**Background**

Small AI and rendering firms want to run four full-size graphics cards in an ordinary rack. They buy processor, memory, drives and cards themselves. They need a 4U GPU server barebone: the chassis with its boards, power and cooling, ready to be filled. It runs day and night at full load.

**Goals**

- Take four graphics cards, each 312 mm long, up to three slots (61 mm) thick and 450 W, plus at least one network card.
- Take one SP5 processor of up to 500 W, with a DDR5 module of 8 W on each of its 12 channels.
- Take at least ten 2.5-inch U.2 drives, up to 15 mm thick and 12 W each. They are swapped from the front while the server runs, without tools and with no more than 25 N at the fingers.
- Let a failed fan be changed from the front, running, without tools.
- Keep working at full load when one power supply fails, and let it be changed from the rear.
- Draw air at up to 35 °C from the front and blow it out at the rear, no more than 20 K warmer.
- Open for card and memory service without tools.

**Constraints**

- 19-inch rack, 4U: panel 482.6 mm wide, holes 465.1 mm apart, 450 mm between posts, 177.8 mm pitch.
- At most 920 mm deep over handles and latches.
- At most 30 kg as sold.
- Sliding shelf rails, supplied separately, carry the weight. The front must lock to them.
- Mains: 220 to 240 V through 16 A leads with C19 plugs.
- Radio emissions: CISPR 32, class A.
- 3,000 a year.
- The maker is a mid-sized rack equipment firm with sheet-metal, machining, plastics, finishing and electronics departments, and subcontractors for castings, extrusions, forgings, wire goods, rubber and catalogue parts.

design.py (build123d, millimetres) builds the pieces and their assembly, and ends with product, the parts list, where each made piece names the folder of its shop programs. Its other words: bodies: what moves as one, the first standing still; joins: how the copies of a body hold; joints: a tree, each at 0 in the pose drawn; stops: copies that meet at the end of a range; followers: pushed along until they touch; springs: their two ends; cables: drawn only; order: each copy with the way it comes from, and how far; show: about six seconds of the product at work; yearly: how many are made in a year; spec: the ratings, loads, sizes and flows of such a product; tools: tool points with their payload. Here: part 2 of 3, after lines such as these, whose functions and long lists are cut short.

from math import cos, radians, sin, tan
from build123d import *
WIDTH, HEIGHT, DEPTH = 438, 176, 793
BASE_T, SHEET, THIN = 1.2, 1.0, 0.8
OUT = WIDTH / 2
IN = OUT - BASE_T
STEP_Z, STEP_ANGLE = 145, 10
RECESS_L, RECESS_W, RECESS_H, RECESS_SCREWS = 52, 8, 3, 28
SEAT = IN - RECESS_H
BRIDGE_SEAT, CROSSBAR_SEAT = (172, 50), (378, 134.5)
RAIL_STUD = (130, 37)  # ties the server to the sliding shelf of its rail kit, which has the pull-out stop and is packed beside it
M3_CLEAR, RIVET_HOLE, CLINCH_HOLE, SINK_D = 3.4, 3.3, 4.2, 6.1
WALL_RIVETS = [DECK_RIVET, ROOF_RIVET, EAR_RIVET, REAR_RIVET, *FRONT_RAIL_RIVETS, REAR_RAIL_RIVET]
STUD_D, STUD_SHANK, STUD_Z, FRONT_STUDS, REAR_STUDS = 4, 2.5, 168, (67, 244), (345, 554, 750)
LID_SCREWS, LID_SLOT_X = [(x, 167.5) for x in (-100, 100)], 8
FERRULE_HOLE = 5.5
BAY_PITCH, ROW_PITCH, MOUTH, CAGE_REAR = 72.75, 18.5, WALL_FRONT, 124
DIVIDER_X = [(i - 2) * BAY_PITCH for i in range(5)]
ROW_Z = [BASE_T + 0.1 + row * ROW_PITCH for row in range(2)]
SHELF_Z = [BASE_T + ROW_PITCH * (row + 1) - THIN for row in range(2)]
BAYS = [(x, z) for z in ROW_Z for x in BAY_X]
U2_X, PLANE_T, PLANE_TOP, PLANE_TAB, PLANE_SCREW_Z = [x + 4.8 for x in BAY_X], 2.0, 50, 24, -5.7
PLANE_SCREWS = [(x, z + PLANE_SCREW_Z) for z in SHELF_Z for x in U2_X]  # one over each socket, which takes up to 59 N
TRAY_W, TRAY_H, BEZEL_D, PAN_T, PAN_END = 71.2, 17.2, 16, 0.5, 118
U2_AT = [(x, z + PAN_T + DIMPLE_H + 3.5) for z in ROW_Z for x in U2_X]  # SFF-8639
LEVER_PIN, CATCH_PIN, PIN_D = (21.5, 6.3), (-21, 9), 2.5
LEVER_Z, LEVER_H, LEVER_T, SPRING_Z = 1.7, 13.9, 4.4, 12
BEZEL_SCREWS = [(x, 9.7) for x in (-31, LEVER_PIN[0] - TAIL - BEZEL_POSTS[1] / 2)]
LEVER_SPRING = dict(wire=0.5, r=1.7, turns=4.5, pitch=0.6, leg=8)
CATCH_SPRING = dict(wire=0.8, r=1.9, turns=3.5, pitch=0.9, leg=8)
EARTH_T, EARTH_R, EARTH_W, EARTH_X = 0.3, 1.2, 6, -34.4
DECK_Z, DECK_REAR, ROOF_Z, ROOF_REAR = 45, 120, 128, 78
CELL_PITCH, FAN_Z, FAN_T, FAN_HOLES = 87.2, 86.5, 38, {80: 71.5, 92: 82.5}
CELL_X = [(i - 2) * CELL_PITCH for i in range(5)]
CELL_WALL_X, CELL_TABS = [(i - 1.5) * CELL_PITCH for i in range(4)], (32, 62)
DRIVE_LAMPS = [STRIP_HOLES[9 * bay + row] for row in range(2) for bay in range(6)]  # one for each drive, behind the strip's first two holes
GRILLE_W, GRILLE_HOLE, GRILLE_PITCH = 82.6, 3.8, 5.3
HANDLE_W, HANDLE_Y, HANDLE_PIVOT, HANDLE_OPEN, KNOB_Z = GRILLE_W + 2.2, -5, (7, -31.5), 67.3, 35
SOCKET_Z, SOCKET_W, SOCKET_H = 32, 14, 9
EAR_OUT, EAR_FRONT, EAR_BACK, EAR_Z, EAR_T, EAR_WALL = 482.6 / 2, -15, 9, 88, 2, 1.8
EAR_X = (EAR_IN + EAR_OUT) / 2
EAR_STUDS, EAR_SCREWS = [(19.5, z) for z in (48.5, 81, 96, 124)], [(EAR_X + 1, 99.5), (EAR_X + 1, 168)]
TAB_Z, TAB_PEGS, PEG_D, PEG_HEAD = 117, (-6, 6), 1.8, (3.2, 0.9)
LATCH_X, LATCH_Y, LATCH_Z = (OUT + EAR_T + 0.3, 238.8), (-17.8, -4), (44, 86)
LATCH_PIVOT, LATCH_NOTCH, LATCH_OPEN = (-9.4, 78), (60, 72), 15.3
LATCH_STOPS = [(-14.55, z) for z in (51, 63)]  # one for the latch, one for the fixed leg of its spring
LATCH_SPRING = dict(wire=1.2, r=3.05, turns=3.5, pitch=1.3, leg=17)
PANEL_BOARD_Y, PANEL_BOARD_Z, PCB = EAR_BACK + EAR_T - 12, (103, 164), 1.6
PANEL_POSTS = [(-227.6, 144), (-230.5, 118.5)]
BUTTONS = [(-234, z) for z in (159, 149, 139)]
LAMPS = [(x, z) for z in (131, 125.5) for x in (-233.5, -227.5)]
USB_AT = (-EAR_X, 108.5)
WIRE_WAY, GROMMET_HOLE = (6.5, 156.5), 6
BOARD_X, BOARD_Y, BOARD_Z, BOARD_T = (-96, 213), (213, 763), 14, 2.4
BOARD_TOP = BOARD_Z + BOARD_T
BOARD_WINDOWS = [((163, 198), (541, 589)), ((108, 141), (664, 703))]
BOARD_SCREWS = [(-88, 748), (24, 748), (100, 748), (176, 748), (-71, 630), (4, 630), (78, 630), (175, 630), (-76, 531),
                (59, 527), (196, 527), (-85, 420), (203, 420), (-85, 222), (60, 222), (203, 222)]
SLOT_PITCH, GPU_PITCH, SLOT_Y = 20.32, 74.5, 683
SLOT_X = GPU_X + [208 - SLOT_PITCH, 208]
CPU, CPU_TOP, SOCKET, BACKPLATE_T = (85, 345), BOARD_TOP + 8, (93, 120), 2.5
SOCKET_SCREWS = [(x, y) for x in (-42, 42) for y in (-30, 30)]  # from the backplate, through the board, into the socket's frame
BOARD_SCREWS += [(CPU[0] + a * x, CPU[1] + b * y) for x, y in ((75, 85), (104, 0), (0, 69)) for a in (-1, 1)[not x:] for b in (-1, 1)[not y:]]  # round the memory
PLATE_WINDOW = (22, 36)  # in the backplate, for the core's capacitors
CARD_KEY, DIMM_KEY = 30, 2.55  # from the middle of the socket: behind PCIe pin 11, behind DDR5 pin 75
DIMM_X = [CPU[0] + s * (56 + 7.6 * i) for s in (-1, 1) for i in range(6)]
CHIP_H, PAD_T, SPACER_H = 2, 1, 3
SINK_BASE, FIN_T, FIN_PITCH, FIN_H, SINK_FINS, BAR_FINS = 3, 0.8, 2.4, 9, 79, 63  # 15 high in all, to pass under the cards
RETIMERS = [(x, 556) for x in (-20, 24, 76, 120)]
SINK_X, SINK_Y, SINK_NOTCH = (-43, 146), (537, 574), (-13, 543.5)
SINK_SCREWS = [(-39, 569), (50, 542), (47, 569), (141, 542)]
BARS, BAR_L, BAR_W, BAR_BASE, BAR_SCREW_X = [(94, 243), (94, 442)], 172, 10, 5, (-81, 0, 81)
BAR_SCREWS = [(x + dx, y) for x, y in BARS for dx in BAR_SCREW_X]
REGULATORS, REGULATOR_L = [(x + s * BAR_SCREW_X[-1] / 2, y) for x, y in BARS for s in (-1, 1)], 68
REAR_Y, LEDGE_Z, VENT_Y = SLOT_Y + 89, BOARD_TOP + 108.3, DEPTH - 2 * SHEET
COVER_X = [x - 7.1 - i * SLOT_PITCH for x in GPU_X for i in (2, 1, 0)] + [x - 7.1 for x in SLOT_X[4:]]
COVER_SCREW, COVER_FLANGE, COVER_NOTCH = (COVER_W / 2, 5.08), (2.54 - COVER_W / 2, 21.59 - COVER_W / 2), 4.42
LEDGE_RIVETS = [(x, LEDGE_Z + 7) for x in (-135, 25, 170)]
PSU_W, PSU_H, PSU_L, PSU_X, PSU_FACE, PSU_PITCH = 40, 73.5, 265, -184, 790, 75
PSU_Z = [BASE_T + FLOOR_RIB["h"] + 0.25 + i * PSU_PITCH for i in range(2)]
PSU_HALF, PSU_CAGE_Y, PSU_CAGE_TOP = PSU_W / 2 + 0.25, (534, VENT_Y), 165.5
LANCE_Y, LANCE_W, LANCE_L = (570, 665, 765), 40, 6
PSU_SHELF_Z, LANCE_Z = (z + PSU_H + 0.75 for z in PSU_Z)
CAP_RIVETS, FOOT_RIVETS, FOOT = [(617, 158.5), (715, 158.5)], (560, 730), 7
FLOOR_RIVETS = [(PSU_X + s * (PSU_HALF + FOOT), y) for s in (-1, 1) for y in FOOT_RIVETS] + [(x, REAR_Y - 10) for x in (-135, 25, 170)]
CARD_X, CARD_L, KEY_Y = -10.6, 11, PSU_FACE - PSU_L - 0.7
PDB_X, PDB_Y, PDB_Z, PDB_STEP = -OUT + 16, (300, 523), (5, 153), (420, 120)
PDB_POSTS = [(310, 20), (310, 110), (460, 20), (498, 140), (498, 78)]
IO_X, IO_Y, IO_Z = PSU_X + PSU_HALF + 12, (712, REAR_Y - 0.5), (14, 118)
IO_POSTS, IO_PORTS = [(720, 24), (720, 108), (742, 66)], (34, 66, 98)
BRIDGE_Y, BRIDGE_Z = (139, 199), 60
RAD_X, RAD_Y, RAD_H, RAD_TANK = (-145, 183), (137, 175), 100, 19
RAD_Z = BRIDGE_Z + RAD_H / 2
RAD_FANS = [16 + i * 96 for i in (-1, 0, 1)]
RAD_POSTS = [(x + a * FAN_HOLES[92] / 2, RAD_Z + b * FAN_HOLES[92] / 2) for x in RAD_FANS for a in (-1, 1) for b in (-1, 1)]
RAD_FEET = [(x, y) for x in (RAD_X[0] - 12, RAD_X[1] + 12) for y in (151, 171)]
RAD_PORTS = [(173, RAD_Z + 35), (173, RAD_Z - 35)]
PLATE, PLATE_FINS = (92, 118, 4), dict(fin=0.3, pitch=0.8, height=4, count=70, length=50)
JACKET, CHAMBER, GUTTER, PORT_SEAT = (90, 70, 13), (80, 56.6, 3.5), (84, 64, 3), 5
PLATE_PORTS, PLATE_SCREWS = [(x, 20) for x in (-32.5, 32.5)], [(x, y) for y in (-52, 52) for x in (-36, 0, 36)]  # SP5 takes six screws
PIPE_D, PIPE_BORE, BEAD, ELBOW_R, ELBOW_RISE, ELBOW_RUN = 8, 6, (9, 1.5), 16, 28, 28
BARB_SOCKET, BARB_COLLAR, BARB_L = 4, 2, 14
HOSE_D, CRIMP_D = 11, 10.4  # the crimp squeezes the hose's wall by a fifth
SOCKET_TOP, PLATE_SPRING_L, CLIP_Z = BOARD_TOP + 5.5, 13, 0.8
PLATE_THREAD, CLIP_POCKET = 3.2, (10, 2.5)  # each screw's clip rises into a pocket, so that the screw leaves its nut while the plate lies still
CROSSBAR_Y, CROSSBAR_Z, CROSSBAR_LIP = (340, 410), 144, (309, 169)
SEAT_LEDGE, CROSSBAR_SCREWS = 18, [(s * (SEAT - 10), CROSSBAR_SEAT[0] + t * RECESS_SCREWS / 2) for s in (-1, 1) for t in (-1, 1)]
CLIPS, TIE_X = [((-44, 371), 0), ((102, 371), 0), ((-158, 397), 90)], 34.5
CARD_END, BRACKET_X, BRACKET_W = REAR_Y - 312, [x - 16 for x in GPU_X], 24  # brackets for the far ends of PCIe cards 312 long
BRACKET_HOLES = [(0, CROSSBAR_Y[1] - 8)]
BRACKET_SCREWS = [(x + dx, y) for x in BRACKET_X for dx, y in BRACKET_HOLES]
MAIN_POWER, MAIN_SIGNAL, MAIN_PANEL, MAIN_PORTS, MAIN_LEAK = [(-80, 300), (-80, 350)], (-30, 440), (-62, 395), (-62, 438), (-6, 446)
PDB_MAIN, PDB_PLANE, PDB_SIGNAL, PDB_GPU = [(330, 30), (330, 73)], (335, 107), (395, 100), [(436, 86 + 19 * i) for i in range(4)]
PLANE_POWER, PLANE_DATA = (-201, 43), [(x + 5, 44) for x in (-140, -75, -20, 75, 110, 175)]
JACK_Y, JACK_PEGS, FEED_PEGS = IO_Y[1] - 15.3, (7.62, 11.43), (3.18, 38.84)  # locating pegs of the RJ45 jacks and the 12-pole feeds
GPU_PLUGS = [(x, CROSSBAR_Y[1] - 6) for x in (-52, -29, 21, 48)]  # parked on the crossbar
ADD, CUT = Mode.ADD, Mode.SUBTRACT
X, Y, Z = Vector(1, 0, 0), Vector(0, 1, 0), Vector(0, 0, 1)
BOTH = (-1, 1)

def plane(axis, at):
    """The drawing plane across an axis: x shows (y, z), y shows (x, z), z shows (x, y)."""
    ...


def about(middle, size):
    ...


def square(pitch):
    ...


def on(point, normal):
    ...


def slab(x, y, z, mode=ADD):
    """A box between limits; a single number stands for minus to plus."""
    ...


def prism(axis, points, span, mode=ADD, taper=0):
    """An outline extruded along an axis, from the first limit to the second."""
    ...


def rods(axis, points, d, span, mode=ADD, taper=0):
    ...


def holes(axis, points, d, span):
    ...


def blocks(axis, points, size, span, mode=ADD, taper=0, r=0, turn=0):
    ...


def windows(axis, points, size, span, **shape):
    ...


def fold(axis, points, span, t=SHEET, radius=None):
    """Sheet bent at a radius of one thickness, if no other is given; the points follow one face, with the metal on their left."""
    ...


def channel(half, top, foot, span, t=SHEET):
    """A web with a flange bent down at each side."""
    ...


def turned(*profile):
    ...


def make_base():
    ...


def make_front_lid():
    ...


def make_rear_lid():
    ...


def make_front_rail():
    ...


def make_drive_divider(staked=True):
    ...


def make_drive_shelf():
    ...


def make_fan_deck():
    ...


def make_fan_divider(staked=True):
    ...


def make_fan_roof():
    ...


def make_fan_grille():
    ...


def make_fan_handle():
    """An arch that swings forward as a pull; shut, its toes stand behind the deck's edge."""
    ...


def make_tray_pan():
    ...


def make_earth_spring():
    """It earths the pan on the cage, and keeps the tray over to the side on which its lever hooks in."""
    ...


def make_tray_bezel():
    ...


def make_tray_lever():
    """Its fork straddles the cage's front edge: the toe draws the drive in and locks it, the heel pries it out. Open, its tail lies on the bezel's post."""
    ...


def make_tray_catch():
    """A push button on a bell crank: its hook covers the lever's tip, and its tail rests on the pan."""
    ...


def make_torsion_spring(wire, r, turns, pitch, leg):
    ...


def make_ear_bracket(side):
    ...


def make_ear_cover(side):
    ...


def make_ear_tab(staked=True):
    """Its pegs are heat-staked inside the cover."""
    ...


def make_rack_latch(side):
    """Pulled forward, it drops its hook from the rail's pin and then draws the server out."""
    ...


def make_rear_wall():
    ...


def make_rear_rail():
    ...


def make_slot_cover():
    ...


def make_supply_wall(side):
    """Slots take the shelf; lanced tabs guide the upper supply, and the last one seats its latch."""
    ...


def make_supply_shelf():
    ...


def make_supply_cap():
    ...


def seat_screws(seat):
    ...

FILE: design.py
def make_radiator_bridge():
    front, rear = BRIDGE_Y
    with BuildPart() as bridge:
        channel(SEAT, BRIDGE_Z, BRIDGE_SEAT[1] - 6, (front + 3, rear - 3))
        fold("x", [(rear, BRIDGE_Z - 10), (rear, BRIDGE_Z), (front, BRIDGE_Z), (front, BRIDGE_Z - 10)], (-SEAT + 3, SEAT - 3))
        slab((-SEAT, PLANE_POWER[0] + 16), (front, front + 3), (0, BRIDGE_Z), CUT)  # room for the latch of the backplane's plug
        holes("x", seat_screws(BRIDGE_SEAT), CLINCH_HOLE, (-OUT, OUT))
        holes("z", RAD_FEET, CLINCH_HOLE, (BRIDGE_Z - SHEET, BRIDGE_Z))
    return bridge.part

def make_crossbar():
    front, rear = CROSSBAR_Y
    with BuildPart() as bar:
        fold("x", [(rear, CROSSBAR_Z - 10), (rear, CROSSBAR_Z), (front, CROSSBAR_Z), CROSSBAR_LIP], (-SEAT + 3, SEAT - 3))
        for s in BOTH:  # its rear flange passes between the seats when it slides forward from under the card brackets
            slab((s * (SEAT - SEAT_LEDGE - 2), s * SEAT), (rear - 3 * SHEET, rear + 1), (CROSSBAR_Z - 11, CROSSBAR_Z + 1), CUT)
        holes("z", CROSSBAR_SCREWS, M3_CLEAR, (CROSSBAR_Z - SHEET, CROSSBAR_Z))
        holes("z", BRACKET_SCREWS, CLINCH_HOLE, (CROSSBAR_Z - SHEET, CROSSBAR_Z))
    return bar.part


def make_crossbar_seat():
    """The crossbar lies on its ledge, so that the thumbscrews are reached from above."""
    top = CROSSBAR_Z - SHEET
    with BuildPart() as seat:
        fold("y", [(SEAT, CROSSBAR_SEAT[1] - 6), (SEAT, top), (SEAT - SEAT_LEDGE, top)], about(0, RECESS_L))
        holes("x", seat_screws((0, CROSSBAR_SEAT[1])), CLINCH_HOLE, (0, OUT))
        holes("z", [(x, y - CROSSBAR_SEAT[0]) for x, y in CROSSBAR_SCREWS[2:]], CLINCH_HOLE, (top - SHEET, top))
    return seat.part


def make_card_bracket():
    """It is screwed to the far end of a card, and comes down on the crossbar with it."""
    top = CROSSBAR_Z + BASE_T
    with BuildPart() as bracket:
        fold("x", [(CARD_END, 94), (CARD_END, top), (BRACKET_HOLES[0][1] - 6, top)], about(0, BRACKET_W), BASE_T)
        holes("z", BRACKET_HOLES, M3_CLEAR, (CROSSBAR_Z, top))
        windows("y", [(0, z) for z in (102, 122)], (14, M3_CLEAR), (CARD_END - BASE_T, CARD_END))
    return bracket.part


def at_cpu(points):
    return [(CPU[0] + x, CPU[1] + y) for x, y in points]


def pegs(sockets, ahead, apart):
    return [(x + ahead, y + s * apart / 2) for x, y in sockets for s in BOTH]


def make_main_board():
    """Its supply, standby, management and port copper is laid, but not the processor's lanes"""
    with BuildPart() as board:
        slab(BOARD_X, BOARD_Y, (0, BOARD_T))
        for x, y in BOARD_WINDOWS:
            windows("z", [(sum(x) / 2, sum(y) / 2)], (x[1] - x[0], y[1] - y[0]), (0, BOARD_T), r=2)
        holes("z", BOARD_SCREWS + SINK_SCREWS + BAR_SCREWS + at_cpu(SOCKET_SCREWS), M3_CLEAR, (0, BOARD_T))
        holes("z", pegs(MAIN_POWER, *FEED_PEGS), 3, (0, BOARD_T))
    return board.part


def make_backplane():
    with BuildPart() as board:
        slab(IN - 2.8, (BASE_T + 0.3, PLANE_TOP), (0, PLANE_T))
        windows("z", [(x + BAY_PITCH / 2, z + 10) for z in ROW_Z for x in U2_X[:-1]], (22, 11), (0, PLANE_T), r=2)
        holes("z", PLANE_SCREWS, M3_CLEAR, (0, PLANE_T))
    return board.part


def make_power_board():
    with BuildPart() as board:
        slab(PDB_Y, (PDB_Z[0], PDB_STEP[1]), (0, BOARD_T))
        slab((PDB_STEP[0], PDB_Y[1]), PDB_Z, (0, BOARD_T))
        fillet(board.edges().filter_by(Axis.Z), 1)
        holes("z", PDB_POSTS, M3_CLEAR, (0, BOARD_T))
        holes("z", pegs(PDB_MAIN, *FEED_PEGS), 3, (0, BOARD_T))
    return board.part


def make_control_board():
    with BuildPart() as board:
        slab(about(-EAR_X, 17), PANEL_BOARD_Z, (0, PCB))
        holes("z", PANEL_POSTS, M3_CLEAR, (0, PCB))
    return board.part


def make_port_board():
    with BuildPart() as board:
        slab(IO_Y, IO_Z, (0, PCB))
        holes("z", IO_POSTS, M3_CLEAR, (0, PCB))
        holes("z", pegs([(JACK_Y, z) for z in IO_PORTS[:2]], *JACK_PEGS), 3.2, (0, PCB))
    return board.part


def fin_row(first, count, pitch=FIN_PITCH):
    return [(first + i * pitch, 0) for i in range(count)]


def make_retimer_sink():
    y, top = sum(SINK_Y) / 2, SINK_BASE + FIN_H
    with BuildPart() as sink:
        slab(SINK_X, SINK_Y, (0, SINK_BASE))
        blocks("z", [(x, y) for x, _ in fin_row(SINK_X[0] + FIN_T / 2, SINK_FINS)], (FIN_T, SINK_Y[1] - SINK_Y[0]), (SINK_BASE, top))
        windows("z", [(SINK_NOTCH[0] - 20, SINK_NOTCH[1] - 10)], (40, 20), (0, top), r=4)
        holes("z", SINK_SCREWS, 8, (SINK_BASE, top))
        holes("z", SINK_SCREWS, M3_CLEAR, (0, SINK_BASE))
    return sink.part


def make_regulator_sink():
    top = BAR_BASE + FIN_H
    with BuildPart() as sink:
        slab(BAR_L / 2, BAR_W / 2, (0, BAR_BASE))
        blocks("z", fin_row(-(BAR_FINS - 1) * FIN_PITCH / 2, BAR_FINS), (FIN_T, BAR_W), (BAR_BASE, top))
        slab(1.5 * FIN_PITCH, BAR_W, (BAR_BASE, top), CUT)
        holes("z", [(x, 0) for x in BAR_SCREW_X], M3_CLEAR, (0, BAR_BASE))
    return sink.part

def make_cold_plate():
    """The paste between it and the processor isn't drawn"""
    (w, l, t), (fin, pitch, height, count, length) = PLATE, PLATE_FINS.values()
    with BuildPart() as plate:
        slab(w / 2, l / 2, (0, t))
        blocks("z", [at[::-1] for at in fin_row(-(count - 1) * pitch / 2, count, pitch)], (length, fin), (t, t + height))
        holes("z", PLATE_SCREWS, 5.5, (0, t))
        holes("z", PLATE_SCREWS, CLIP_POCKET[0], (0, CLIP_POCKET[1]))
    return plate.part

def make_plate_cover():
    """Its top is a drip tray under both hose joints, and holds the leak cord."""
    w, l, t = JACKET
    with BuildPart() as cover:
        slab(w / 2, l / 2, (0, t))
        windows("z", [(0, 0)], CHAMBER[:2], (0, PLATE_FINS["height"]), r=CHAMBER[2])
        windows("z", [(0, 0)], GUTTER[:2], (t - GUTTER[2], t), r=CHAMBER[2])
        holes("z", PLATE_PORTS, PIPE_D + 0.1, (PORT_SEAT, t))
        holes("z", PLATE_PORTS, PIPE_BORE, (0, t))
    return cover.part


def pipe(path, d, bore):
    with BuildPart() as tube:
        with BuildSketch(Plane(path @ 0, z_dir=path % 0)):
            Circle(d / 2)
            Circle(bore / 2, mode=CUT)
        sweep(path=path)
    return tube.part


def make_plate_elbow():
    with BuildLine() as path:
        FilletPolyline((0, 0, 0), (0, 0, ELBOW_RISE), (0, -ELBOW_RUN, ELBOW_RISE), radius=ELBOW_R)
    return pipe(path.wire(), PIPE_D, PIPE_BORE)


def make_plate_spring():
    return turned((3, 0), (4.5, 0), (4.5, PLATE_SPRING_L), (3, PLATE_SPRING_L))


# Bought parts

def make_screw(d, length, head, high):
    with BuildPart() as screw:
        add(turned((0, -length), (0.38 * d, -length), (d / 2, 0.12 * d - length), (d / 2, 0), (head / 2, 0), (head / 2, 0.45 * high), (0.29 * head, high), (0, high)))
        for turn in (0, 90):
            windows("z", [(0, 0)], (0.5 * head, 0.13 * head), (high, 0.4 * high), turn=turn)
    return screw.part


def make_sleeve(d, bore, length):
    return turned((bore / 2, 0), (d / 2, 0), (d / 2, length), (bore / 2, length))


def make_hose_barb():
    """Its socket's floor lies at z = 0; the hose is crimped on behind its bead."""
    bore, tube, bead, tip = PIPE_BORE / 2, PIPE_D / 2, BEAD[0] / 2, BARB_COLLAR + BARB_L
    return turned((bore, 0), (tube + 0.05, 0), (tube + 0.05, -BARB_SOCKET), (tube + 1, -BARB_SOCKET), (tube + 1, BARB_COLLAR), (tube, BARB_COLLAR),
                  (tube, tip - BEAD[1]), (bead, tip - BEAD[1]), (tube, tip), (bore, tip))


def make_pin(d, length):
    return turned((0, 0), (d / 2, 0), (d / 2, length - 0.36), (d / 2 - 0.36, length), (0, length))


def make_riveted_stud(d, length, t):
    """Its shank passes a sheet from z = t to 0 and is peened over."""
    shank = STUD_SHANK / 2
    return turned((0, -0.4), (1.8, -0.4), (2, 0), (shank, 0), (shank, t), (d / 2, t), (d / 2, length - 0.4), (d / 2 - 0.4, length), (0, length))


def make_nut():
    with BuildPart() as nut:
        with BuildSketch():
            RegularPolygon(5.5 / 2, 6, major_radius=False)
            Circle(1.5, mode=CUT)
        extrude(amount=2.4)
    return nut.part


def make_e_clip():
    with BuildPart() as clip:
        add(make_sleeve(9, 4, 0.7))
        slab(1.7, (0, 5), 1, CUT)
    return clip.part


def make_thumbscrew_knob():
    with BuildPart() as knob:
        add(turned((0, -4.5), (1.2, -4.5), (1.5, -4.2), (1.5, 3), (5.3, 3), (5.3, 8.3), (4.2, 9.5), (0, 9.5)))
        holes("z", [(p.position.X, p.position.Y) for p in PolarLocations(5.6, 12)], 1.2, (3, 9.5))
        for turn in (0, 90):
            windows("z", [(0, 0)], (4, 1), (9.5, 8), turn=turn)
    return knob.part


def make_fan_frame(size):
    with BuildPart() as frame:
        for span in ((0, 4), (FAN_T - 4, FAN_T)):
            blocks("y", [(0, 0)], (size, size), span, r=3.5)
        chamfer(frame.faces().sort_by(Axis.Y)[0].edges(), 0.4)
        rods("y", [(0, 0)], size - 1, (0, FAN_T))
        rods("y", square(FAN_HOLES[size]), 7, (0, FAN_T))
        holes("y", [(0, 0)], size - 3.6, (0, FAN_T))
        rods("y", [(0, 0)], 0.45 * size, (FAN_T - 6, FAN_T))
        for turn in (45, -45):
            blocks("y", [(0, 0)], (size - 2, 3), (FAN_T - 4, FAN_T), turn=turn)
        holes("y", square(FAN_HOLES[size]), 4.4, (0, FAN_T))
    return frame.part


def make_fan_rotor(size):
    with BuildPart() as rotor:
        for k in range(7):
            with Locations(Rot(0, k * 360 / 7, 0) * Pos(0.33 * size, 17, 0) * Rot(-42, 0, 0)):
                Box(0.36 * size, 28, 1.4)
        rods("y", [(0, 0)], size - 6, (0, FAN_T), Mode.INTERSECT)
        rods("y", [(0, 0)], 0.45 * size, (2, FAN_T - 6.3))
    return rotor.part


def make_fan_plug():
    with BuildPart() as plug:
        slab(39, (FAN_T, FAN_T + 2), (SOCKET_Z - 3, 39))
        blocks("y", [(0, SOCKET_Z)], (9, 4), (FAN_T + 2, ROOF_REAR - 5))
        chamfer(plug.faces().sort_by(Axis.Y)[-1].edges(), 0.8)
        rods("y", square(FAN_HOLES[80])[1::2], 4.4, (FAN_T - 4, FAN_T))
    return plug.part


def make_socket(size, slot, deep, lead=1):
    """A connector's body on z = 0, with a funnel and a slot in its top."""
    w, l, h = size
    with BuildPart() as socket:
        slab(w / 2, l / 2, (0, h))
        windows("z", [(0, 0)], slot, (h, h - deep))
        windows("z", [(0, 0)], (slot[0] + 2 * lead, slot[1] + 2 * lead), (h, h - lead), taper=45)
    return socket.part


def make_fan_socket():
    with BuildPart() as socket:
        add(make_socket((SOCKET_W, SOCKET_H, 20), (9.3, 4.3), 10, 1.6))
        slab(SOCKET_W / 2 + 2, SOCKET_H / 2 - 1, (5.5, 7))
        slab(SOCKET_W / 2 + 0.5, 2, (8, 9.5))
    return socket.part


def make_card_slot():
    with BuildPart() as slot:
        add(make_socket((7.5, 89, 11), (1.8, 84.9), 7.6))
        slab(2, about(CARD_KEY, 1.78), (0, 10))
    return slot.part


def make_dimm_socket():
    with BuildPart() as socket:
        slab(3.15, 78, (0, 6))
        blocks("z", [(0, s * 72) for s in BOTH], (6.3, 12), (6, 18))
        slab(0.75, 133.35 / 2 + 0.15, (2, 18), CUT)
        slab(1, about(DIMM_KEY, 1.4), (0, 5.5))
    return socket.part


def make_cpu_socket():
    with BuildPart() as socket:
        blocks("z", [(0, 0)], SOCKET, (0, SOCKET_TOP - BOARD_TOP), r=4)
        slab(36.1, 37.8, (2.5, 6), CUT)
        holes("z", PLATE_SCREWS, 4, (0, 6))
        holes("z", SOCKET_SCREWS, 3, (0, 6))
    return socket.part


def make_backplate():
    with BuildPart() as plate:
        blocks("z", [(0, 0)], SOCKET, (0, BACKPLATE_T), r=4)
        windows("z", [(0, 0)], PLATE_WINDOW, (0, BACKPLATE_T), r=2)
        holes("z", SOCKET_SCREWS, M3_CLEAR, (0, BACKPLATE_T))
    return plate.part


def make_loop(w, l, t, h):
    with BuildPart() as loop:
        blocks("z", [(0, 0)], (w, l), (0, h), r=t + 2)
        windows("z", [(0, 0)], (w - 2 * t, l - 2 * t), (0, h), r=2)
    return loop.part


def make_block(w, l, h):
    with BuildPart() as block:
        slab(w / 2, l / 2, (0, h))
    return block.part


def make_drive_lamp():
    """A light pipe whose square foot covers the LED."""
    with BuildPart() as lamp:
        slab(1.9, 1.9, (0, 3))
        with BuildSketch():
            Circle(0.75)
        extrude(amount=CAGE_REAR)
    return lamp.part


def make_switch_body():
    with BuildPart() as body:
        slab(3, 3, (0, 3.5))
        holes("z", [(0, 0)], 3.7, (2.45, 3.5))
    return body.part


def make_supply():
    with BuildPart() as supply:
        slab(PSU_W / 2, (-PSU_L, 0), (0, PSU_H))
        slab(about(CARD_X, 1.6), (-PSU_L - CARD_L, -PSU_L), (5, PSU_H - 5))
        slab((8, 19), (-52, 0), (PSU_H - 3.4, PSU_H), CUT)
        windows("y", [(-4, 53)], (21, 29), (0, -18))  # C20 inlet
        blocks("y", [(-8, 46.5), (-8, 59.5), (0, 53)], (2, 6), (-18, -3))
        holes("y", [(0, 16)], 28, (0, -3))
        rods("y", [(0, 16)], 14, (0, -3))
        slab(15, (0, 22), (30.5, 34))  # the handle passes under the body of a C19 plug
        slab(11, (0, 18), (30.5, 34), CUT)
    return supply.part


def make_supply_latch():
    with BuildPart() as latch:
        slab((8.2, 18.8), (-51.5, 4), (PSU_H - 1.4, PSU_H - 0.2))
        slab((-3, 18.8), (4, 22), (PSU_H - 1.4, PSU_H - 0.2))
        catch = LANCE_Y[-1] - LANCE_W / 2 - PSU_FACE - 0.6
        prism("x", [(catch - 6, PSU_H - 0.2), (catch, PSU_H - 0.2), (catch, PSU_H + 1.3), (catch - 1.5, PSU_H + 1.3)], (17.6, 18.8))
    return latch.part


def make_radiator():
    (left, right), (front, back) = RAD_X, RAD_Y
    core, tubes = (left + RAD_TANK, right - RAD_TANK), [RAD_Z + 11 * i for i in range(-4, 5)]
    cells = [(x, z + 5.5) for x, _ in fin_row(core[0] + 2.5, 58, 5) for z in tubes[:-1]]
    with BuildPart() as radiator:
        slab(RAD_X, RAD_Y, (BRIDGE_Z, BRIDGE_Z + RAD_H))
        windows("y", [(x, z) for x, z in cells if all(abs(x - a) > 5 or abs(z - b) > 7 for a, b in RAD_POSTS)], (4.6, 8.6), (front - 1, back + 1))
        windows("x", [(front + 15, z) for z in tubes], (24, 1.2), (left + 2, right - 2))
        slab((left + 2, core[0] - 1), (front + 2, back - 2), about(RAD_Z, RAD_H - 4), CUT)
        for z in ((BRIDGE_Z + 2, RAD_Z + 4), (RAD_Z + 6, BRIDGE_Z + RAD_H - 2)):
            slab((core[1] + 1, right - 2), (front + 2, back - 2), z, CUT)
        rods("x", [((front + back) / 2, RAD_Z + 35)], 16, (left - 3, left))  # the plug through which the loop is filled, vented and drained
        rods("y", RAD_PORTS, PIPE_D, (back, back + 20))
        rods("y", RAD_PORTS, BEAD[0], (back + 20 - BEAD[1], back + 20))
        holes("y", RAD_PORTS, PIPE_BORE, (back - 2, back + 20))
        blocks("z", [(x, 161) for x in (left - 9, right + 9)], (22, 36), (BRIDGE_Z, BRIDGE_Z + 2), r=5)
        holes("z", RAD_FEET, M3_CLEAR, (BRIDGE_Z, BRIDGE_Z + 2))
        holes("y", RAD_POSTS, 4, (back - 9, back))
    return radiator.part


JACKET_Z = CPU_TOP + PLATE[2]
SHOULDER_L = JACKET_Z + PLATE_SPRING_L - SOCKET_TOP
ELBOW_Z, GUTTER_Z = JACKET_Z + PORT_SEAT, JACKET_Z + JACKET[2] - GUTTER[2]
ELBOWS = [Vector(CPU[0] + x, CPU[1] + y, ELBOW_Z) for x, y in PLATE_PORTS]
BARBS = [at + (0, -ELBOW_RUN, ELBOW_RISE) for at in ELBOWS]
HOSE_ENDS = [(at - Y * BARB_COLLAR, Vector(x, RAD_Y[1] + 6, z)) for at, (x, z) in zip(BARBS, RAD_PORTS)]
HOSE_TURNS, HOSE_R = [((74, 292), 250, (140, 272, 118)), ((98, 294), 264, (150, 272, 72))], 20


def make_hose(i):
    """Its ribs aren't drawn"""
    (start, end), ((x, y), front, high) = HOSE_ENDS[i], HOSE_TURNS[i]
    with BuildLine() as path:
        FilletPolyline(start, start - Y * 25, (x, y, start.Z), (x, front, start.Z), high, (end.X, 238, end.Z), end, radius=HOSE_R)
    return pipe(path.wire(), HOSE_D, PIPE_D)


def make_cable_clip():
    """It opens to take the cables; its hinge and snap aren't drawn"""
    with BuildPart() as clip:
        blocks("x", [(0, 7)], (50, 14), (-7, 7), r=2)
        windows("x", [(0, 7)], (45, 10), (-7, 7), r=1)
    return clip.part


def wall_face(s, y, z):
    return on((s * (OUT if z < STEP_Z else IN), y, z), s * X)


TRAYS = [Pos(x, 0, z) for x, z in BAYS]
CELLS = [Pos(x, 0, FAN_Z) for x in CELL_X]
SUPPLIES = [Pos(PSU_X, PSU_FACE, z) for z in PSU_Z]
RAD_SEATS = [Pos(x, RAD_Y[1], RAD_Z) for x in RAD_FANS]
KNOBS = ([((x, HANDLE_Y, FAN_Z + KNOB_Z), -Y) for x in CELL_X] + [((x, 0, z), -Y) for x, z in LID_SCREWS] + [((x, DEPTH, z), Y) for x, z in LID_SCREWS])
CONTROL_TOP = PANEL_BOARD_Y - PCB
SINK_Z = BOARD_TOP + SPACER_H
SEAT_SCREWS = [(s, y, z) for seat in (BRIDGE_SEAT, CROSSBAR_SEAT) for s in BOTH for y, z in seat_screws(seat)]
LATCH_SPRING_X = LATCH_X[0] + 0.8

if __name__ == "__main__":
    m3x6, m3x5, tray_screw, fan_screw = make_screw(3, 6, 5.6, 2.4), make_screw(3, 5, 5.6, 2.4), make_screw(2.2, 5, 4, 1.6), make_screw(5, 12, 7, 1.2)
    long_screw, nut, ear_stud = make_screw(4, 45, 8, 3.1), make_nut(), make_pin(3, 6)
    ear_screw = turned((0, -12), (1.5, -11), (1.5, -1.5), (3, 0), (0, 0))
    m3x8, m3x10, e_clip, card_bracket = make_screw(3, 8, 5.6, 2.4), make_screw(3, 10, 5.6, 2.4), make_e_clip(), make_card_bracket()
    drive_lamp, crossbar_seat = make_drive_lamp(), make_crossbar_seat()
    hand_screw, flat_screw = (turned((0, -5), (1.14, -5), (1.5, -4.64), (1.5, 0), (r, 0), (r, high), (0, high)) for r, high in ((4, 8), (6, 2.5)))  # knurls aren't drawn
    plate_screw = turned((0, -PLATE_THREAD), (2, -PLATE_THREAD), (2, 0), (2.5, 0), (2.5, CLIP_Z), (2, CLIP_Z), (2, CLIP_Z + 0.75), (2.5, CLIP_Z + 0.75),
                         (2.5, SHOULDER_L), (4.75, SHOULDER_L), (4.75, SHOULDER_L + 3.5), (0, SHOULDER_L + 3.5))
    clinch_nut = turned((1.5, -0.9), (2.1, -0.9), (2.1, 0), (3.15, 0), (3.15, 1.5), (1.5, 1.5))
    flush_rivet = turned((0, -0.5), (1, -0.5), (1, 0), (3.05, 0), (1.6, -0.84), (1.6, -2.2), (2.3, -2.2), (2.3, -3.6), (1.5, -4.8), (0, -4.8))
    dome_rivet = turned((0, 1.3), (2, 1.1), (3.35, 0.45), (3.35, 0), (1.6, 0), (1.6, -2), (2.3, -2), (2.3, -3.4), (1.5, -4.6), (0, -4.6))
    pivot_rivet = turned((0, 1.6), (2, 1.6), (3, 1.3), (3, 1.2), (2, 1.2), (2, 0), (1.5, 0), (1.5, -SHEET), (2.3, -SHEET), (2, -1.8), (0, -1.8))
    rail_stud = turned((0, -BASE_T - 0.4), (2.6, -BASE_T - 0.4), (2.8, -BASE_T), (2, -BASE_T), (2, 0), (2.5, 0), (2.5, 1.5), (4, 1.5), (4, 2.7), (0, 2.7))
    ferrule = turned((1.6, -SHEET), (FERRULE_HOLE / 2, -SHEET), (FERRULE_HOLE / 2, 0), (4.5, 0), (4.5, 3), (1.6, 3))
    grommet = turned((2, 1.5), (4.5, 1.5), (4.5, 0), (GROMMET_HOLE / 2, 0), (GROMMET_HOLE / 2, -1.5), (4.5, -1.5), (4.5, -3), (2, -3))
    lamp = turned((0, 0), (1.9, 0), (1.9, 8.5), (1.5, 8.5), (1.5, 11.5), (0.8, 12.6), (0, 12.8))
    post = {length: make_sleeve(CLINCH_HOLE, 3, length) for length in (5, 12, 14, 16, 20)}
    knob, lid_stud, pin, spacer, hose_ferrule = make_thumbscrew_knob(), make_riveted_stud(STUD_D, 4, SHEET), make_pin(PIN_D, 17), make_sleeve(8, 3, SPACER_H), make_sleeve(11.8, CRIMP_D, 12)
    divider, shelf, cell_wall, cover, clip = make_drive_divider(), make_drive_shelf(), make_fan_divider(), make_slot_cover(), make_cable_clip()
    pan, bezel, lever, catch, earth_spring = make_tray_pan(), make_tray_bezel(), make_tray_lever(), make_tray_catch(), make_earth_spring()
    lever_spring, catch_spring, latch_stop = make_torsion_spring(**LEVER_SPRING), make_torsion_spring(**CATCH_SPRING), make_riveted_stud(3, 10, EAR_T)
    grille, handle, fan_plug, fan_socket = make_fan_grille(), make_fan_handle(), make_fan_plug(), make_fan_socket()
    frame, rotor = ({size: make(size) for size in FAN_HOLES} for make in (make_fan_frame, make_fan_rotor))
    tab, latch_spring, supply, supply_latch = make_ear_tab(), make_torsion_spring(**LATCH_SPRING), make_supply(), make_supply_latch()
    bar_sink, elbow, plate_spring, dimm_socket, switch = make_regulator_sink(), make_plate_elbow(), make_plate_spring(), make_dimm_socket(), make_switch_body()
    card_slot, u2_socket = make_card_slot(), make_socket((44, 5, 8.5), (40, 2), 6)
    supply_socket, plunger = make_socket((12, 70, 15), (1.9, 64), CARD_L + 0.5, 1.8), make_pin(3.5, 10.3)
    (retimer, retimer_pad), (regulator, regulator_pad) = ([make_block(*size, h) for h in (CHIP_H, PAD_T)] for size in ((23, 9), (REGULATOR_L, BAR_W)))
    gpu_plug = make_block(20, 14, 8)
    assembly = Compound(children=[
        Pos() * make_base(),  # Base-1
        Pos() * make_front_lid(),  # Front lid-1
        Pos() * make_rear_lid(),  # Rear lid-1
        Pos() * make_front_rail(),  # Front rail-1
        Pos() * make_rear_wall(),  # Rear wall-1
        Pos() * make_rear_rail(),  # Rear rail-1
        *[on((s * OUT, y, STUD_Z), -s * X) * lid_stud for y in FRONT_STUDS + REAR_STUDS for s in BOTH],  # Lid stud
        *[wall_face(s, *RAIL_STUD) * rail_stud for s in BOTH],  # Rail stud
        *[wall_face(s, y, z) * flush_rivet for y, z in WALL_RIVETS for s in BOTH],  # Flush rivet
        *[on((x, y, 0), -Z) * flush_rivet for x, y in FLOOR_RIVETS],  # Flush rivet
        *[on((PSU_X + s * (PSU_HALF + 2 * SHEET), y, z), s * X) * dome_rivet for s in BOTH for y, z in CAP_RIVETS],  # Dome rivet
        *[on((x, VENT_Y + SHEET, z), Y) * dome_rivet for x, z in LEDGE_RIVETS],  # Dome rivet
        *[on((x, y, z), way) * clinch_nut for y, way in ((2 * SHEET, Y), (VENT_Y, -Y)) for x, z in LID_SCREWS],  # Lid nut
        *[on(*place) * ferrule for place in KNOBS],  # Thumbscrew ferrule
        *[on(*place) * knob for place in KNOBS],  # Thumbscrew
        *[Pos(x, REAR_Y, LEDGE_Z) * cover for x in COVER_X],  # Slot cover

        *[Pos(x + COVER_SCREW[0], REAR_Y + COVER_SCREW[1], LEDGE_Z + THIN) * hand_screw for x in COVER_X],  # Cover screw
        *[Pos(x, 0, 0) * divider for x in DIVIDER_X],  # Drive divider
        *[Pos(0, 0, z) * shelf for z in SHELF_Z],  # Drive shelf

        plane("y", CAGE_REAR + PLANE_T).location * make_backplane(),  # Backplane-1
        *[plane("y", CAGE_REAR).location * Pos(x, z) * u2_socket for x, z in U2_AT],  # Drive socket
        *[on((x, CAGE_REAR, z), -Y) * drive_lamp for x, z in DRIVE_LAMPS],  # Drive lamp
        *[on((x, CAGE_REAR + PLANE_T, z), Y) * m3x5 for x, z in PLANE_SCREWS],  # Backplane screw
        *[tray * pan for tray in TRAYS],  # Tray pan
        *[tray * bezel for tray in TRAYS],  # Tray bezel
        *[tray * lever for tray in TRAYS],  # Tray lever
        *[tray * Pos(*CATCH_PIN) * catch for tray in TRAYS],  # Tray catch
        *[tray * Pos(*at, 0.1) * pin for tray in TRAYS for at in (LEVER_PIN, CATCH_PIN)],  # Tray pin
        *[tray * Pos(*LEVER_PIN, SPRING_Z) * lever_spring for tray in TRAYS],  # Lever spring
        *[tray * Pos(*CATCH_PIN, SPRING_Z) * catch_spring for tray in TRAYS],  # Catch spring
        *[tray * earth_spring for tray in TRAYS],  # Earth spring
        *[tray * on((x, BEZEL_D + PAN_T + under, z), Y) * tray_screw for tray in TRAYS for (x, z), under in zip(BEZEL_SCREWS, (EARTH_T, 0))],  # Tray screw
        Pos() * make_fan_deck(),  # Fan deck-1
        *[Pos(x, 0, 0) * cell_wall for x in CELL_WALL_X],  # Fan divider
        Pos() * make_fan_roof(),  # Fan roof-1
        *[plane("y", ROOF_REAR + 7).location * Pos(x, FAN_Z + SOCKET_Z) * fan_socket for x in CELL_X],  # Fan socket
        *[cell * grille for cell in CELLS],  # Fan grille
        *[cell * handle for cell in CELLS],  # Fan handle
        *[cell * on((s * GRILLE_W / 2, *HANDLE_PIVOT), s * X) * pivot_rivet for cell in CELLS for s in BOTH],  # Handle rivet
        *[cell * on((0, SHEET, KNOB_Z), -Y) * post[5] for cell in CELLS],  # Handle post
        *[cell * Pos(0, SHEET, 0) * frame[80] for cell in CELLS],  # Fan frame
        *[cell * Pos(0, SHEET, 0) * rotor[80] for cell in CELLS],  # Fan rotor
        *[cell * Pos(0, SHEET, 0) * fan_plug for cell in CELLS],  # Fan plug
        *[cell * on((x, 0, z), -Y) * fan_screw for cell in CELLS for x, z in square(FAN_HOLES[80])],  # Fan screw
        Pos() * make_ear_bracket(-1),  # Left ear bracket-1
        Pos() * make_ear_bracket(1),  # Right ear bracket-1
        Pos() * make_ear_cover(-1),  # Left ear cover-1
        Pos() * make_ear_cover(1),  # Right ear cover-1
        Pos() * make_rack_latch(-1),  # Left rack latch-1
        Pos() * make_rack_latch(1),  # Right rack latch-1
        *[Pos(s * EAR_X, EAR_FRONT, TAB_Z) * tab for s in BOTH],  # Ear tab
        on((-IN, *WIRE_WAY), -X) * grommet,  # Grommet-1
        *[on((s * IN, y, z), s * X) * ear_stud for s in BOTH for y, z in EAR_STUDS],  # Ear stud
        *[on((s * (OUT + EAR_T), y, z), s * X) * nut for s in BOTH for y, z in EAR_STUDS],  # Ear nut
        *[on((s * x, EAR_BACK + EAR_T, z), Y) * ear_screw for s in BOTH for x, z in EAR_SCREWS],  # Ear screw
        *[on((s * OUT, *LATCH_PIVOT), s * X) * post[20] for s in BOTH],  # Latch post
        *[on((s * (OUT + 20), *LATCH_PIVOT), s * X) * m3x6 for s in BOTH],  # Latch screw
        *[on((s * OUT, *at), s * X) * latch_stop for s in BOTH for at in LATCH_STOPS],  # Latch stop
        *[Plane((s * LATCH_SPRING_X, *LATCH_PIVOT), Z, s * X).location * latch_spring for s in BOTH],  # Latch spring
        *[on((x, EAR_BACK + EAR_T, z), -Y) * post[12] for x, z in PANEL_POSTS],  # Control post
        plane("y", PANEL_BOARD_Y).location * make_control_board(),  # Control board-1
        *[on((x, CONTROL_TOP, z), -Y) * m3x6 for x, z in PANEL_POSTS],  # Control screw
        *[plane("y", CONTROL_TOP).location * Pos(x, z) * switch for x, z in BUTTONS],  # Switch body
        *[on((x, CONTROL_TOP - 2.7, z), -Y) * plunger for x, z in BUTTONS],  # Switch button
        *[on((x, CONTROL_TOP, z), -Y) * lamp for x, z in LAMPS],  # LED
        plane("y", CONTROL_TOP).location * Pos(*USB_AT) * make_socket((13.1, 5.7, 12.4), (12.5, 5.1), 9, 0.1),  # USB socket-1
        *[Pos(x, y, 0) * post[BOARD_Z] for x, y in BOARD_SCREWS],  # Board post
        Pos(0, 0, BOARD_Z) * make_main_board(),  # Main board-1
        *[Pos(x, y, BOARD_TOP) * m3x6 for x, y in BOARD_SCREWS],  # Board screw
        *[Pos(x, SLOT_Y, BOARD_TOP) * card_slot for x in SLOT_X],  # Card slot
        *[Pos(x, CPU[1], BOARD_TOP) * dimm_socket for x in DIMM_X],  # Memory socket
        Pos(*CPU, BOARD_TOP) * make_cpu_socket(),  # Processor socket-1
        Pos(*CPU, BOARD_Z - BACKPLATE_T) * make_backplate(),  # Backplate-1
        *[on((x, y, BOARD_Z - BACKPLATE_T), -Z) * m3x10 for x, y in at_cpu(SOCKET_SCREWS)],  # Socket screw
        Pos(*CPU, BOARD_TOP + 2.5) * make_block(72, 75.4, 5.5),  # Processor-1
        *[Pos(x, y, BOARD_TOP) * retimer for x, y in RETIMERS],  # Retimer
        *[Pos(x, y, BOARD_TOP) * regulator for x, y in REGULATORS],  # Regulator
        *[Pos(x, y, SINK_Z - PAD_T) * retimer_pad for x, y in RETIMERS],  # Retimer thermal pad
        *[Pos(x, y, SINK_Z - PAD_T) * regulator_pad for x, y in REGULATORS],  # Regulator thermal pad
        *[Pos(x, y, BOARD_TOP) * spacer for x, y in SINK_SCREWS + BAR_SCREWS],  # Sink spacer
        Pos(0, 0, SINK_Z) * make_retimer_sink(),  # Retimer sink-1
        *[Pos(x, y, SINK_Z) * bar_sink for x, y in BARS],  # Regulator sink
        *[Pos(x, y, SINK_Z + SINK_BASE) * m3x6 for x, y in SINK_SCREWS],  # Sink screw
        *[Pos(x, y, SINK_Z + BAR_BASE) * m3x8 for x, y in BAR_SCREWS],  # Regulator screw
        Pos(*CPU, CPU_TOP) * make_cold_plate(),  # Cold plate-1
        Pos(*CPU, JACKET_Z) * make_plate_cover(),  # Plate cover-1
        Pos(*CPU, GUTTER_Z) * make_loop(GUTTER[0] - 2, GUTTER[1] - 2, 2.5, 2.5),  # Leak cord-1
        *[Pos(at) * elbow for at in ELBOWS],  # Plate elbow
        *[on(at, -Y) * make_hose_barb() for at in BARBS],  # Hose barb
        *[Pos(x, y, JACKET_Z) * plate_spring for x, y in at_cpu(PLATE_SCREWS)],  # Plate spring
        *[Pos(x, y, SOCKET_TOP) * plate_screw for x, y in at_cpu(PLATE_SCREWS)],  # Plate screw
        *[Pos(x, y, SOCKET_TOP + CLIP_Z) * Rot(0, 0, 180 * (y > CPU[1])) * e_clip for x, y in at_cpu(PLATE_SCREWS)],  # Plate clip
        Pos() * make_hose(0),  # Upper hose-1
        Pos() * make_hose(1),  # Lower hose-1
        *[on(at, way) * hose_ferrule for ends in HOSE_ENDS for at, way in zip(ends, (-Y, Y))],  # Hose ferrule
        Pos() * make_radiator_bridge(),  # Radiator bridge-1
        Pos() * make_radiator(),  # Radiator-1
        *[on((x, y, BRIDGE_Z - SHEET), -Z) * clinch_nut for x, y in RAD_FEET],  # Radiator nut
        *[Pos(x, y, BRIDGE_Z + 2) * m3x6 for x, y in RAD_FEET],  # Radiator screw
        *[seat * frame[92] for seat in RAD_SEATS],  # Radiator fan frame
        *[seat * rotor[92] for seat in RAD_SEATS],  # Radiator fan rotor
        *[seat * on((x, FAN_T, z), Y) * long_screw for seat in RAD_SEATS for x, z in square(FAN_HOLES[92])],  # Radiator fan screw
        Pos() * make_crossbar(),  # Crossbar-1
        *[Pos(0, CROSSBAR_SEAT[0], 0) * Rot(0, 0, 180 * (s < 0)) * crossbar_seat for s in BOTH],  # Crossbar seat
        *[on((x, y, CROSSBAR_Z - 2 * SHEET), -Z) * clinch_nut for x, y in CROSSBAR_SCREWS],  # Crossbar nut
        *[Pos(x, y, CROSSBAR_Z) * hand_screw for x, y in CROSSBAR_SCREWS],  # Crossbar screw
        *[Pos(*at, CROSSBAR_Z) * Rot(0, 0, turn) * clip for at, turn in CLIPS],  # Cable clip
        *[Pos(x, y, CROSSBAR_Z) * gpu_plug for x, y in GPU_PLUGS],  # GPU plug
        plane("x", TIE_X - 2.4).location * Pos(396, CROSSBAR_Z + 7) * make_loop(100, 14, 1.2, 4.8),  # Cable tie-1
        *[Pos(x, 0, 0) * card_bracket for x in BRACKET_X],  # Card bracket
        *[on((x, y, CROSSBAR_Z - SHEET), -Z) * clinch_nut for x, y in BRACKET_SCREWS],  # Bracket nut
        *[Pos(x, y, CROSSBAR_Z + BASE_T) * flat_screw for x, y in BRACKET_SCREWS],  # Bracket screw
        *[on((s * (SEAT - SHEET), y, z), -s * X) * clinch_nut for s, y, z in SEAT_SCREWS],  # Seat nut
        *[on((s * (SEAT + BASE_T), y, z), s * X) * m3x6 for s, y, z in SEAT_SCREWS],  # Seat screw
        Pos(PSU_X, 0, 0) * make_supply_wall(-1),  # Outer supply wall-1
        Pos(PSU_X, 0, 0) * make_supply_wall(1),  # Inner supply wall-1
        Pos(PSU_X, 0, PSU_SHELF_Z) * make_supply_shelf(),  # Supply shelf-1
        Pos(PSU_X, 0, 0) * make_supply_cap(),  # Supply cap-1
        *[place * supply for place in SUPPLIES],  # Power supply
        *[place * supply_latch for place in SUPPLIES],  # Supply latch
        *[on((-OUT, y, z), X) * post[16] for y, z in PDB_POSTS],  # Power post
        plane("x", PDB_X).location * make_power_board(),  # Power board-1
        *[on((PDB_X + BOARD_T, y, z), X) * m3x6 for y, z in PDB_POSTS],  # Power screw
        *[Plane((PSU_X + CARD_X, PSU_FACE - PSU_L - 15, z + PSU_H / 2), X, Y).location * supply_socket for z in PSU_Z],  # Supply socket
        *[on((PSU_X + PSU_HALF, y, z), X) * post[12] for y, z in IO_POSTS],  # Port post
        plane("x", IO_X).location * make_port_board(),  # Port board-1
        *[on((IO_X + PCB, y, z), X) * m3x6 for y, z in IO_POSTS],  # Port screw
    ])


def copies(piece, count=1, first=1):
    return [f"{piece}-{first + i}" for i in range(count)]


def made(name, material, finish):
    return {name: {"folder": name.lower().replace(" ", "_"), "material": material, "finish": finish}}


def bought(name, what, material=None, finish=None, grams=None, **more):
    return {name: {k: v for k, v in dict(bought=what, material=material, finish=finish, grams=grams, **more).items() if v}}


def thread(d, pitch, start, end, male=True):
    return [{"male": male, "d": d, "pitch": pitch, "from": [0, 0, start], "to": [0, 0, end]}]


def tapped(mouths, depth, d=4, pitch=0.7):
    return [{"male": False, "d": d, "pitch": pitch, "from": list(at), "to": list(Vector(at) + depth)} for at in mouths]


def put(names, way, travel=30):
    return {"put": [names] if isinstance(names, str) else names, "from": list(way), "travel": travel}


def lead(names, *moves):
    return {"put": [names] if isinstance(names, str) else names, "path": [list(m) for m in moves]}


def group(name, first, *steps):
    return {"group": name, "steps": [{"put": [first]}, *steps]}


def sides(names, travel=30, inward=False):
    """Copies that alternate left and right go on from their own side."""
    return [put(names[i::2], X * (-s if inward else s), travel) for i, s in enumerate(BOTH)]


def pressed(names, into, how="press"):
    return [[name, into, how] for name in names]


def joint(name, kind, base, at, axis, limits=None, **more):
    return {"name": name, "type": kind, "on": base, "moves": name, "at": list(at), "axis": list(axis), **({"range": limits} if limits else {}), **more}


def stop(name, at, *between):
    return {"joint": name, "at": at, "between": list(between)}


def wire(d, finish, *points):
    """A cable through (point, direction) pairs."""
    return {"d": d, "finish": finish, "through": [["frame", list(at), list(way)] for at, way in points]}


STEEL, ZINC, BLACK, SPRING_WIRE = "galvanised steel DX51D", "zinc steel", "black plastic", "stainless spring steel 301"
FAN = "fan 80 x 38 12 V 40 W 130 CFM 900 Pa, with blind-mate plug"
RAD_FAN = "fan 92 x 38 12 V 24 W 130 CFM 450 Pa"
THUMBSCREW = "captive thumbscrew M3, press-in, blue cap"
SUPPLY = "CRPS power supply 73.5 x 40 x 265, 230 V to 12 V 3000 W, C20 inlet with cord strap, fused, sprung latch"
SWITCH = "tactile switch 6 x 6 x 13, 1.6 N"
pieces = {}
for name in ("Base", "Front lid", "Rear lid", "Front rail", "Rear wall", "Rear rail", "Slot cover", "Drive divider", "Drive shelf", "Tray pan", "Fan deck", "Fan divider",
             "Fan roof", "Fan grille", "Fan handle", "Radiator bridge", "Crossbar", "Crossbar seat", "Card bracket", "Outer supply wall", "Inner supply wall", "Supply shelf", "Supply cap"):
    pieces |= made(name, STEEL, ZINC)

for names, material, finish in (
        (("Left ear bracket", "Right ear bracket"), "steel DC01", "black paint"),
        (("Tray bezel", "Tray catch", "Left ear cover", "Right ear cover"), "PC-ABS V0", BLACK),
        (("Tray lever", "Left rack latch", "Right rack latch"), "PA6-GF30 V0", BLACK),
        (("Ear tab",), "PC-ABS V0", "#2a72b8 plastic"),
        (("Lever spring", "Catch spring", "Earth spring", "Latch spring"), SPRING_WIRE, "stainless steel"),
        (("Plate spring",), "spring steel", "steel"),
        (("Main board", "Backplane", "Power board", "Control board", "Port board"), "FR4", "#17603a plastic"),
        (("Retimer sink", "Regulator sink"), "aluminium 6063-T6", "aluminium"),
        (("Cold plate", "Plate cover", "Plate elbow"), "copper", "copper")):
    for name in names:
        pieces |= made(name, material, finish)
for name in ("Ear tab", "Drive divider", "Fan divider"):
    pieces[name]["set"] = True
pieces["Earth spring"]["flexible"] = True
for what, names in {"ISO7045 M3x5": ("Backplane screw",), "ISO7045 M4x45": ("Radiator fan screw",),
                    "ISO7045 M3x8": ("Regulator screw",), "ISO7045 M3x10": ("Socket screw",), "DIN6799 4": ("Plate clip",),
                    "ISO7045 M3x6": ("Control screw", "Board screw", "Sink screw", "Radiator screw", "Seat screw", "Power screw", "Port screw"),
                    "CLINCH M3": ("Lid nut", "Radiator nut", "Seat nut", "Crossbar nut", "Bracket nut"), "STUD M3x6": ("Ear stud",), "STANDOFF M3x5": ("Handle post",),
                    "STANDOFF M3x14": ("Board post",), "STANDOFF M3x12": ("Control post", "Port post"), "STANDOFF M3x16": ("Power post",),
                    "STANDOFF M3x20": ("Latch post",)}.items():
    for name in names:
        pieces |= bought(name, what)
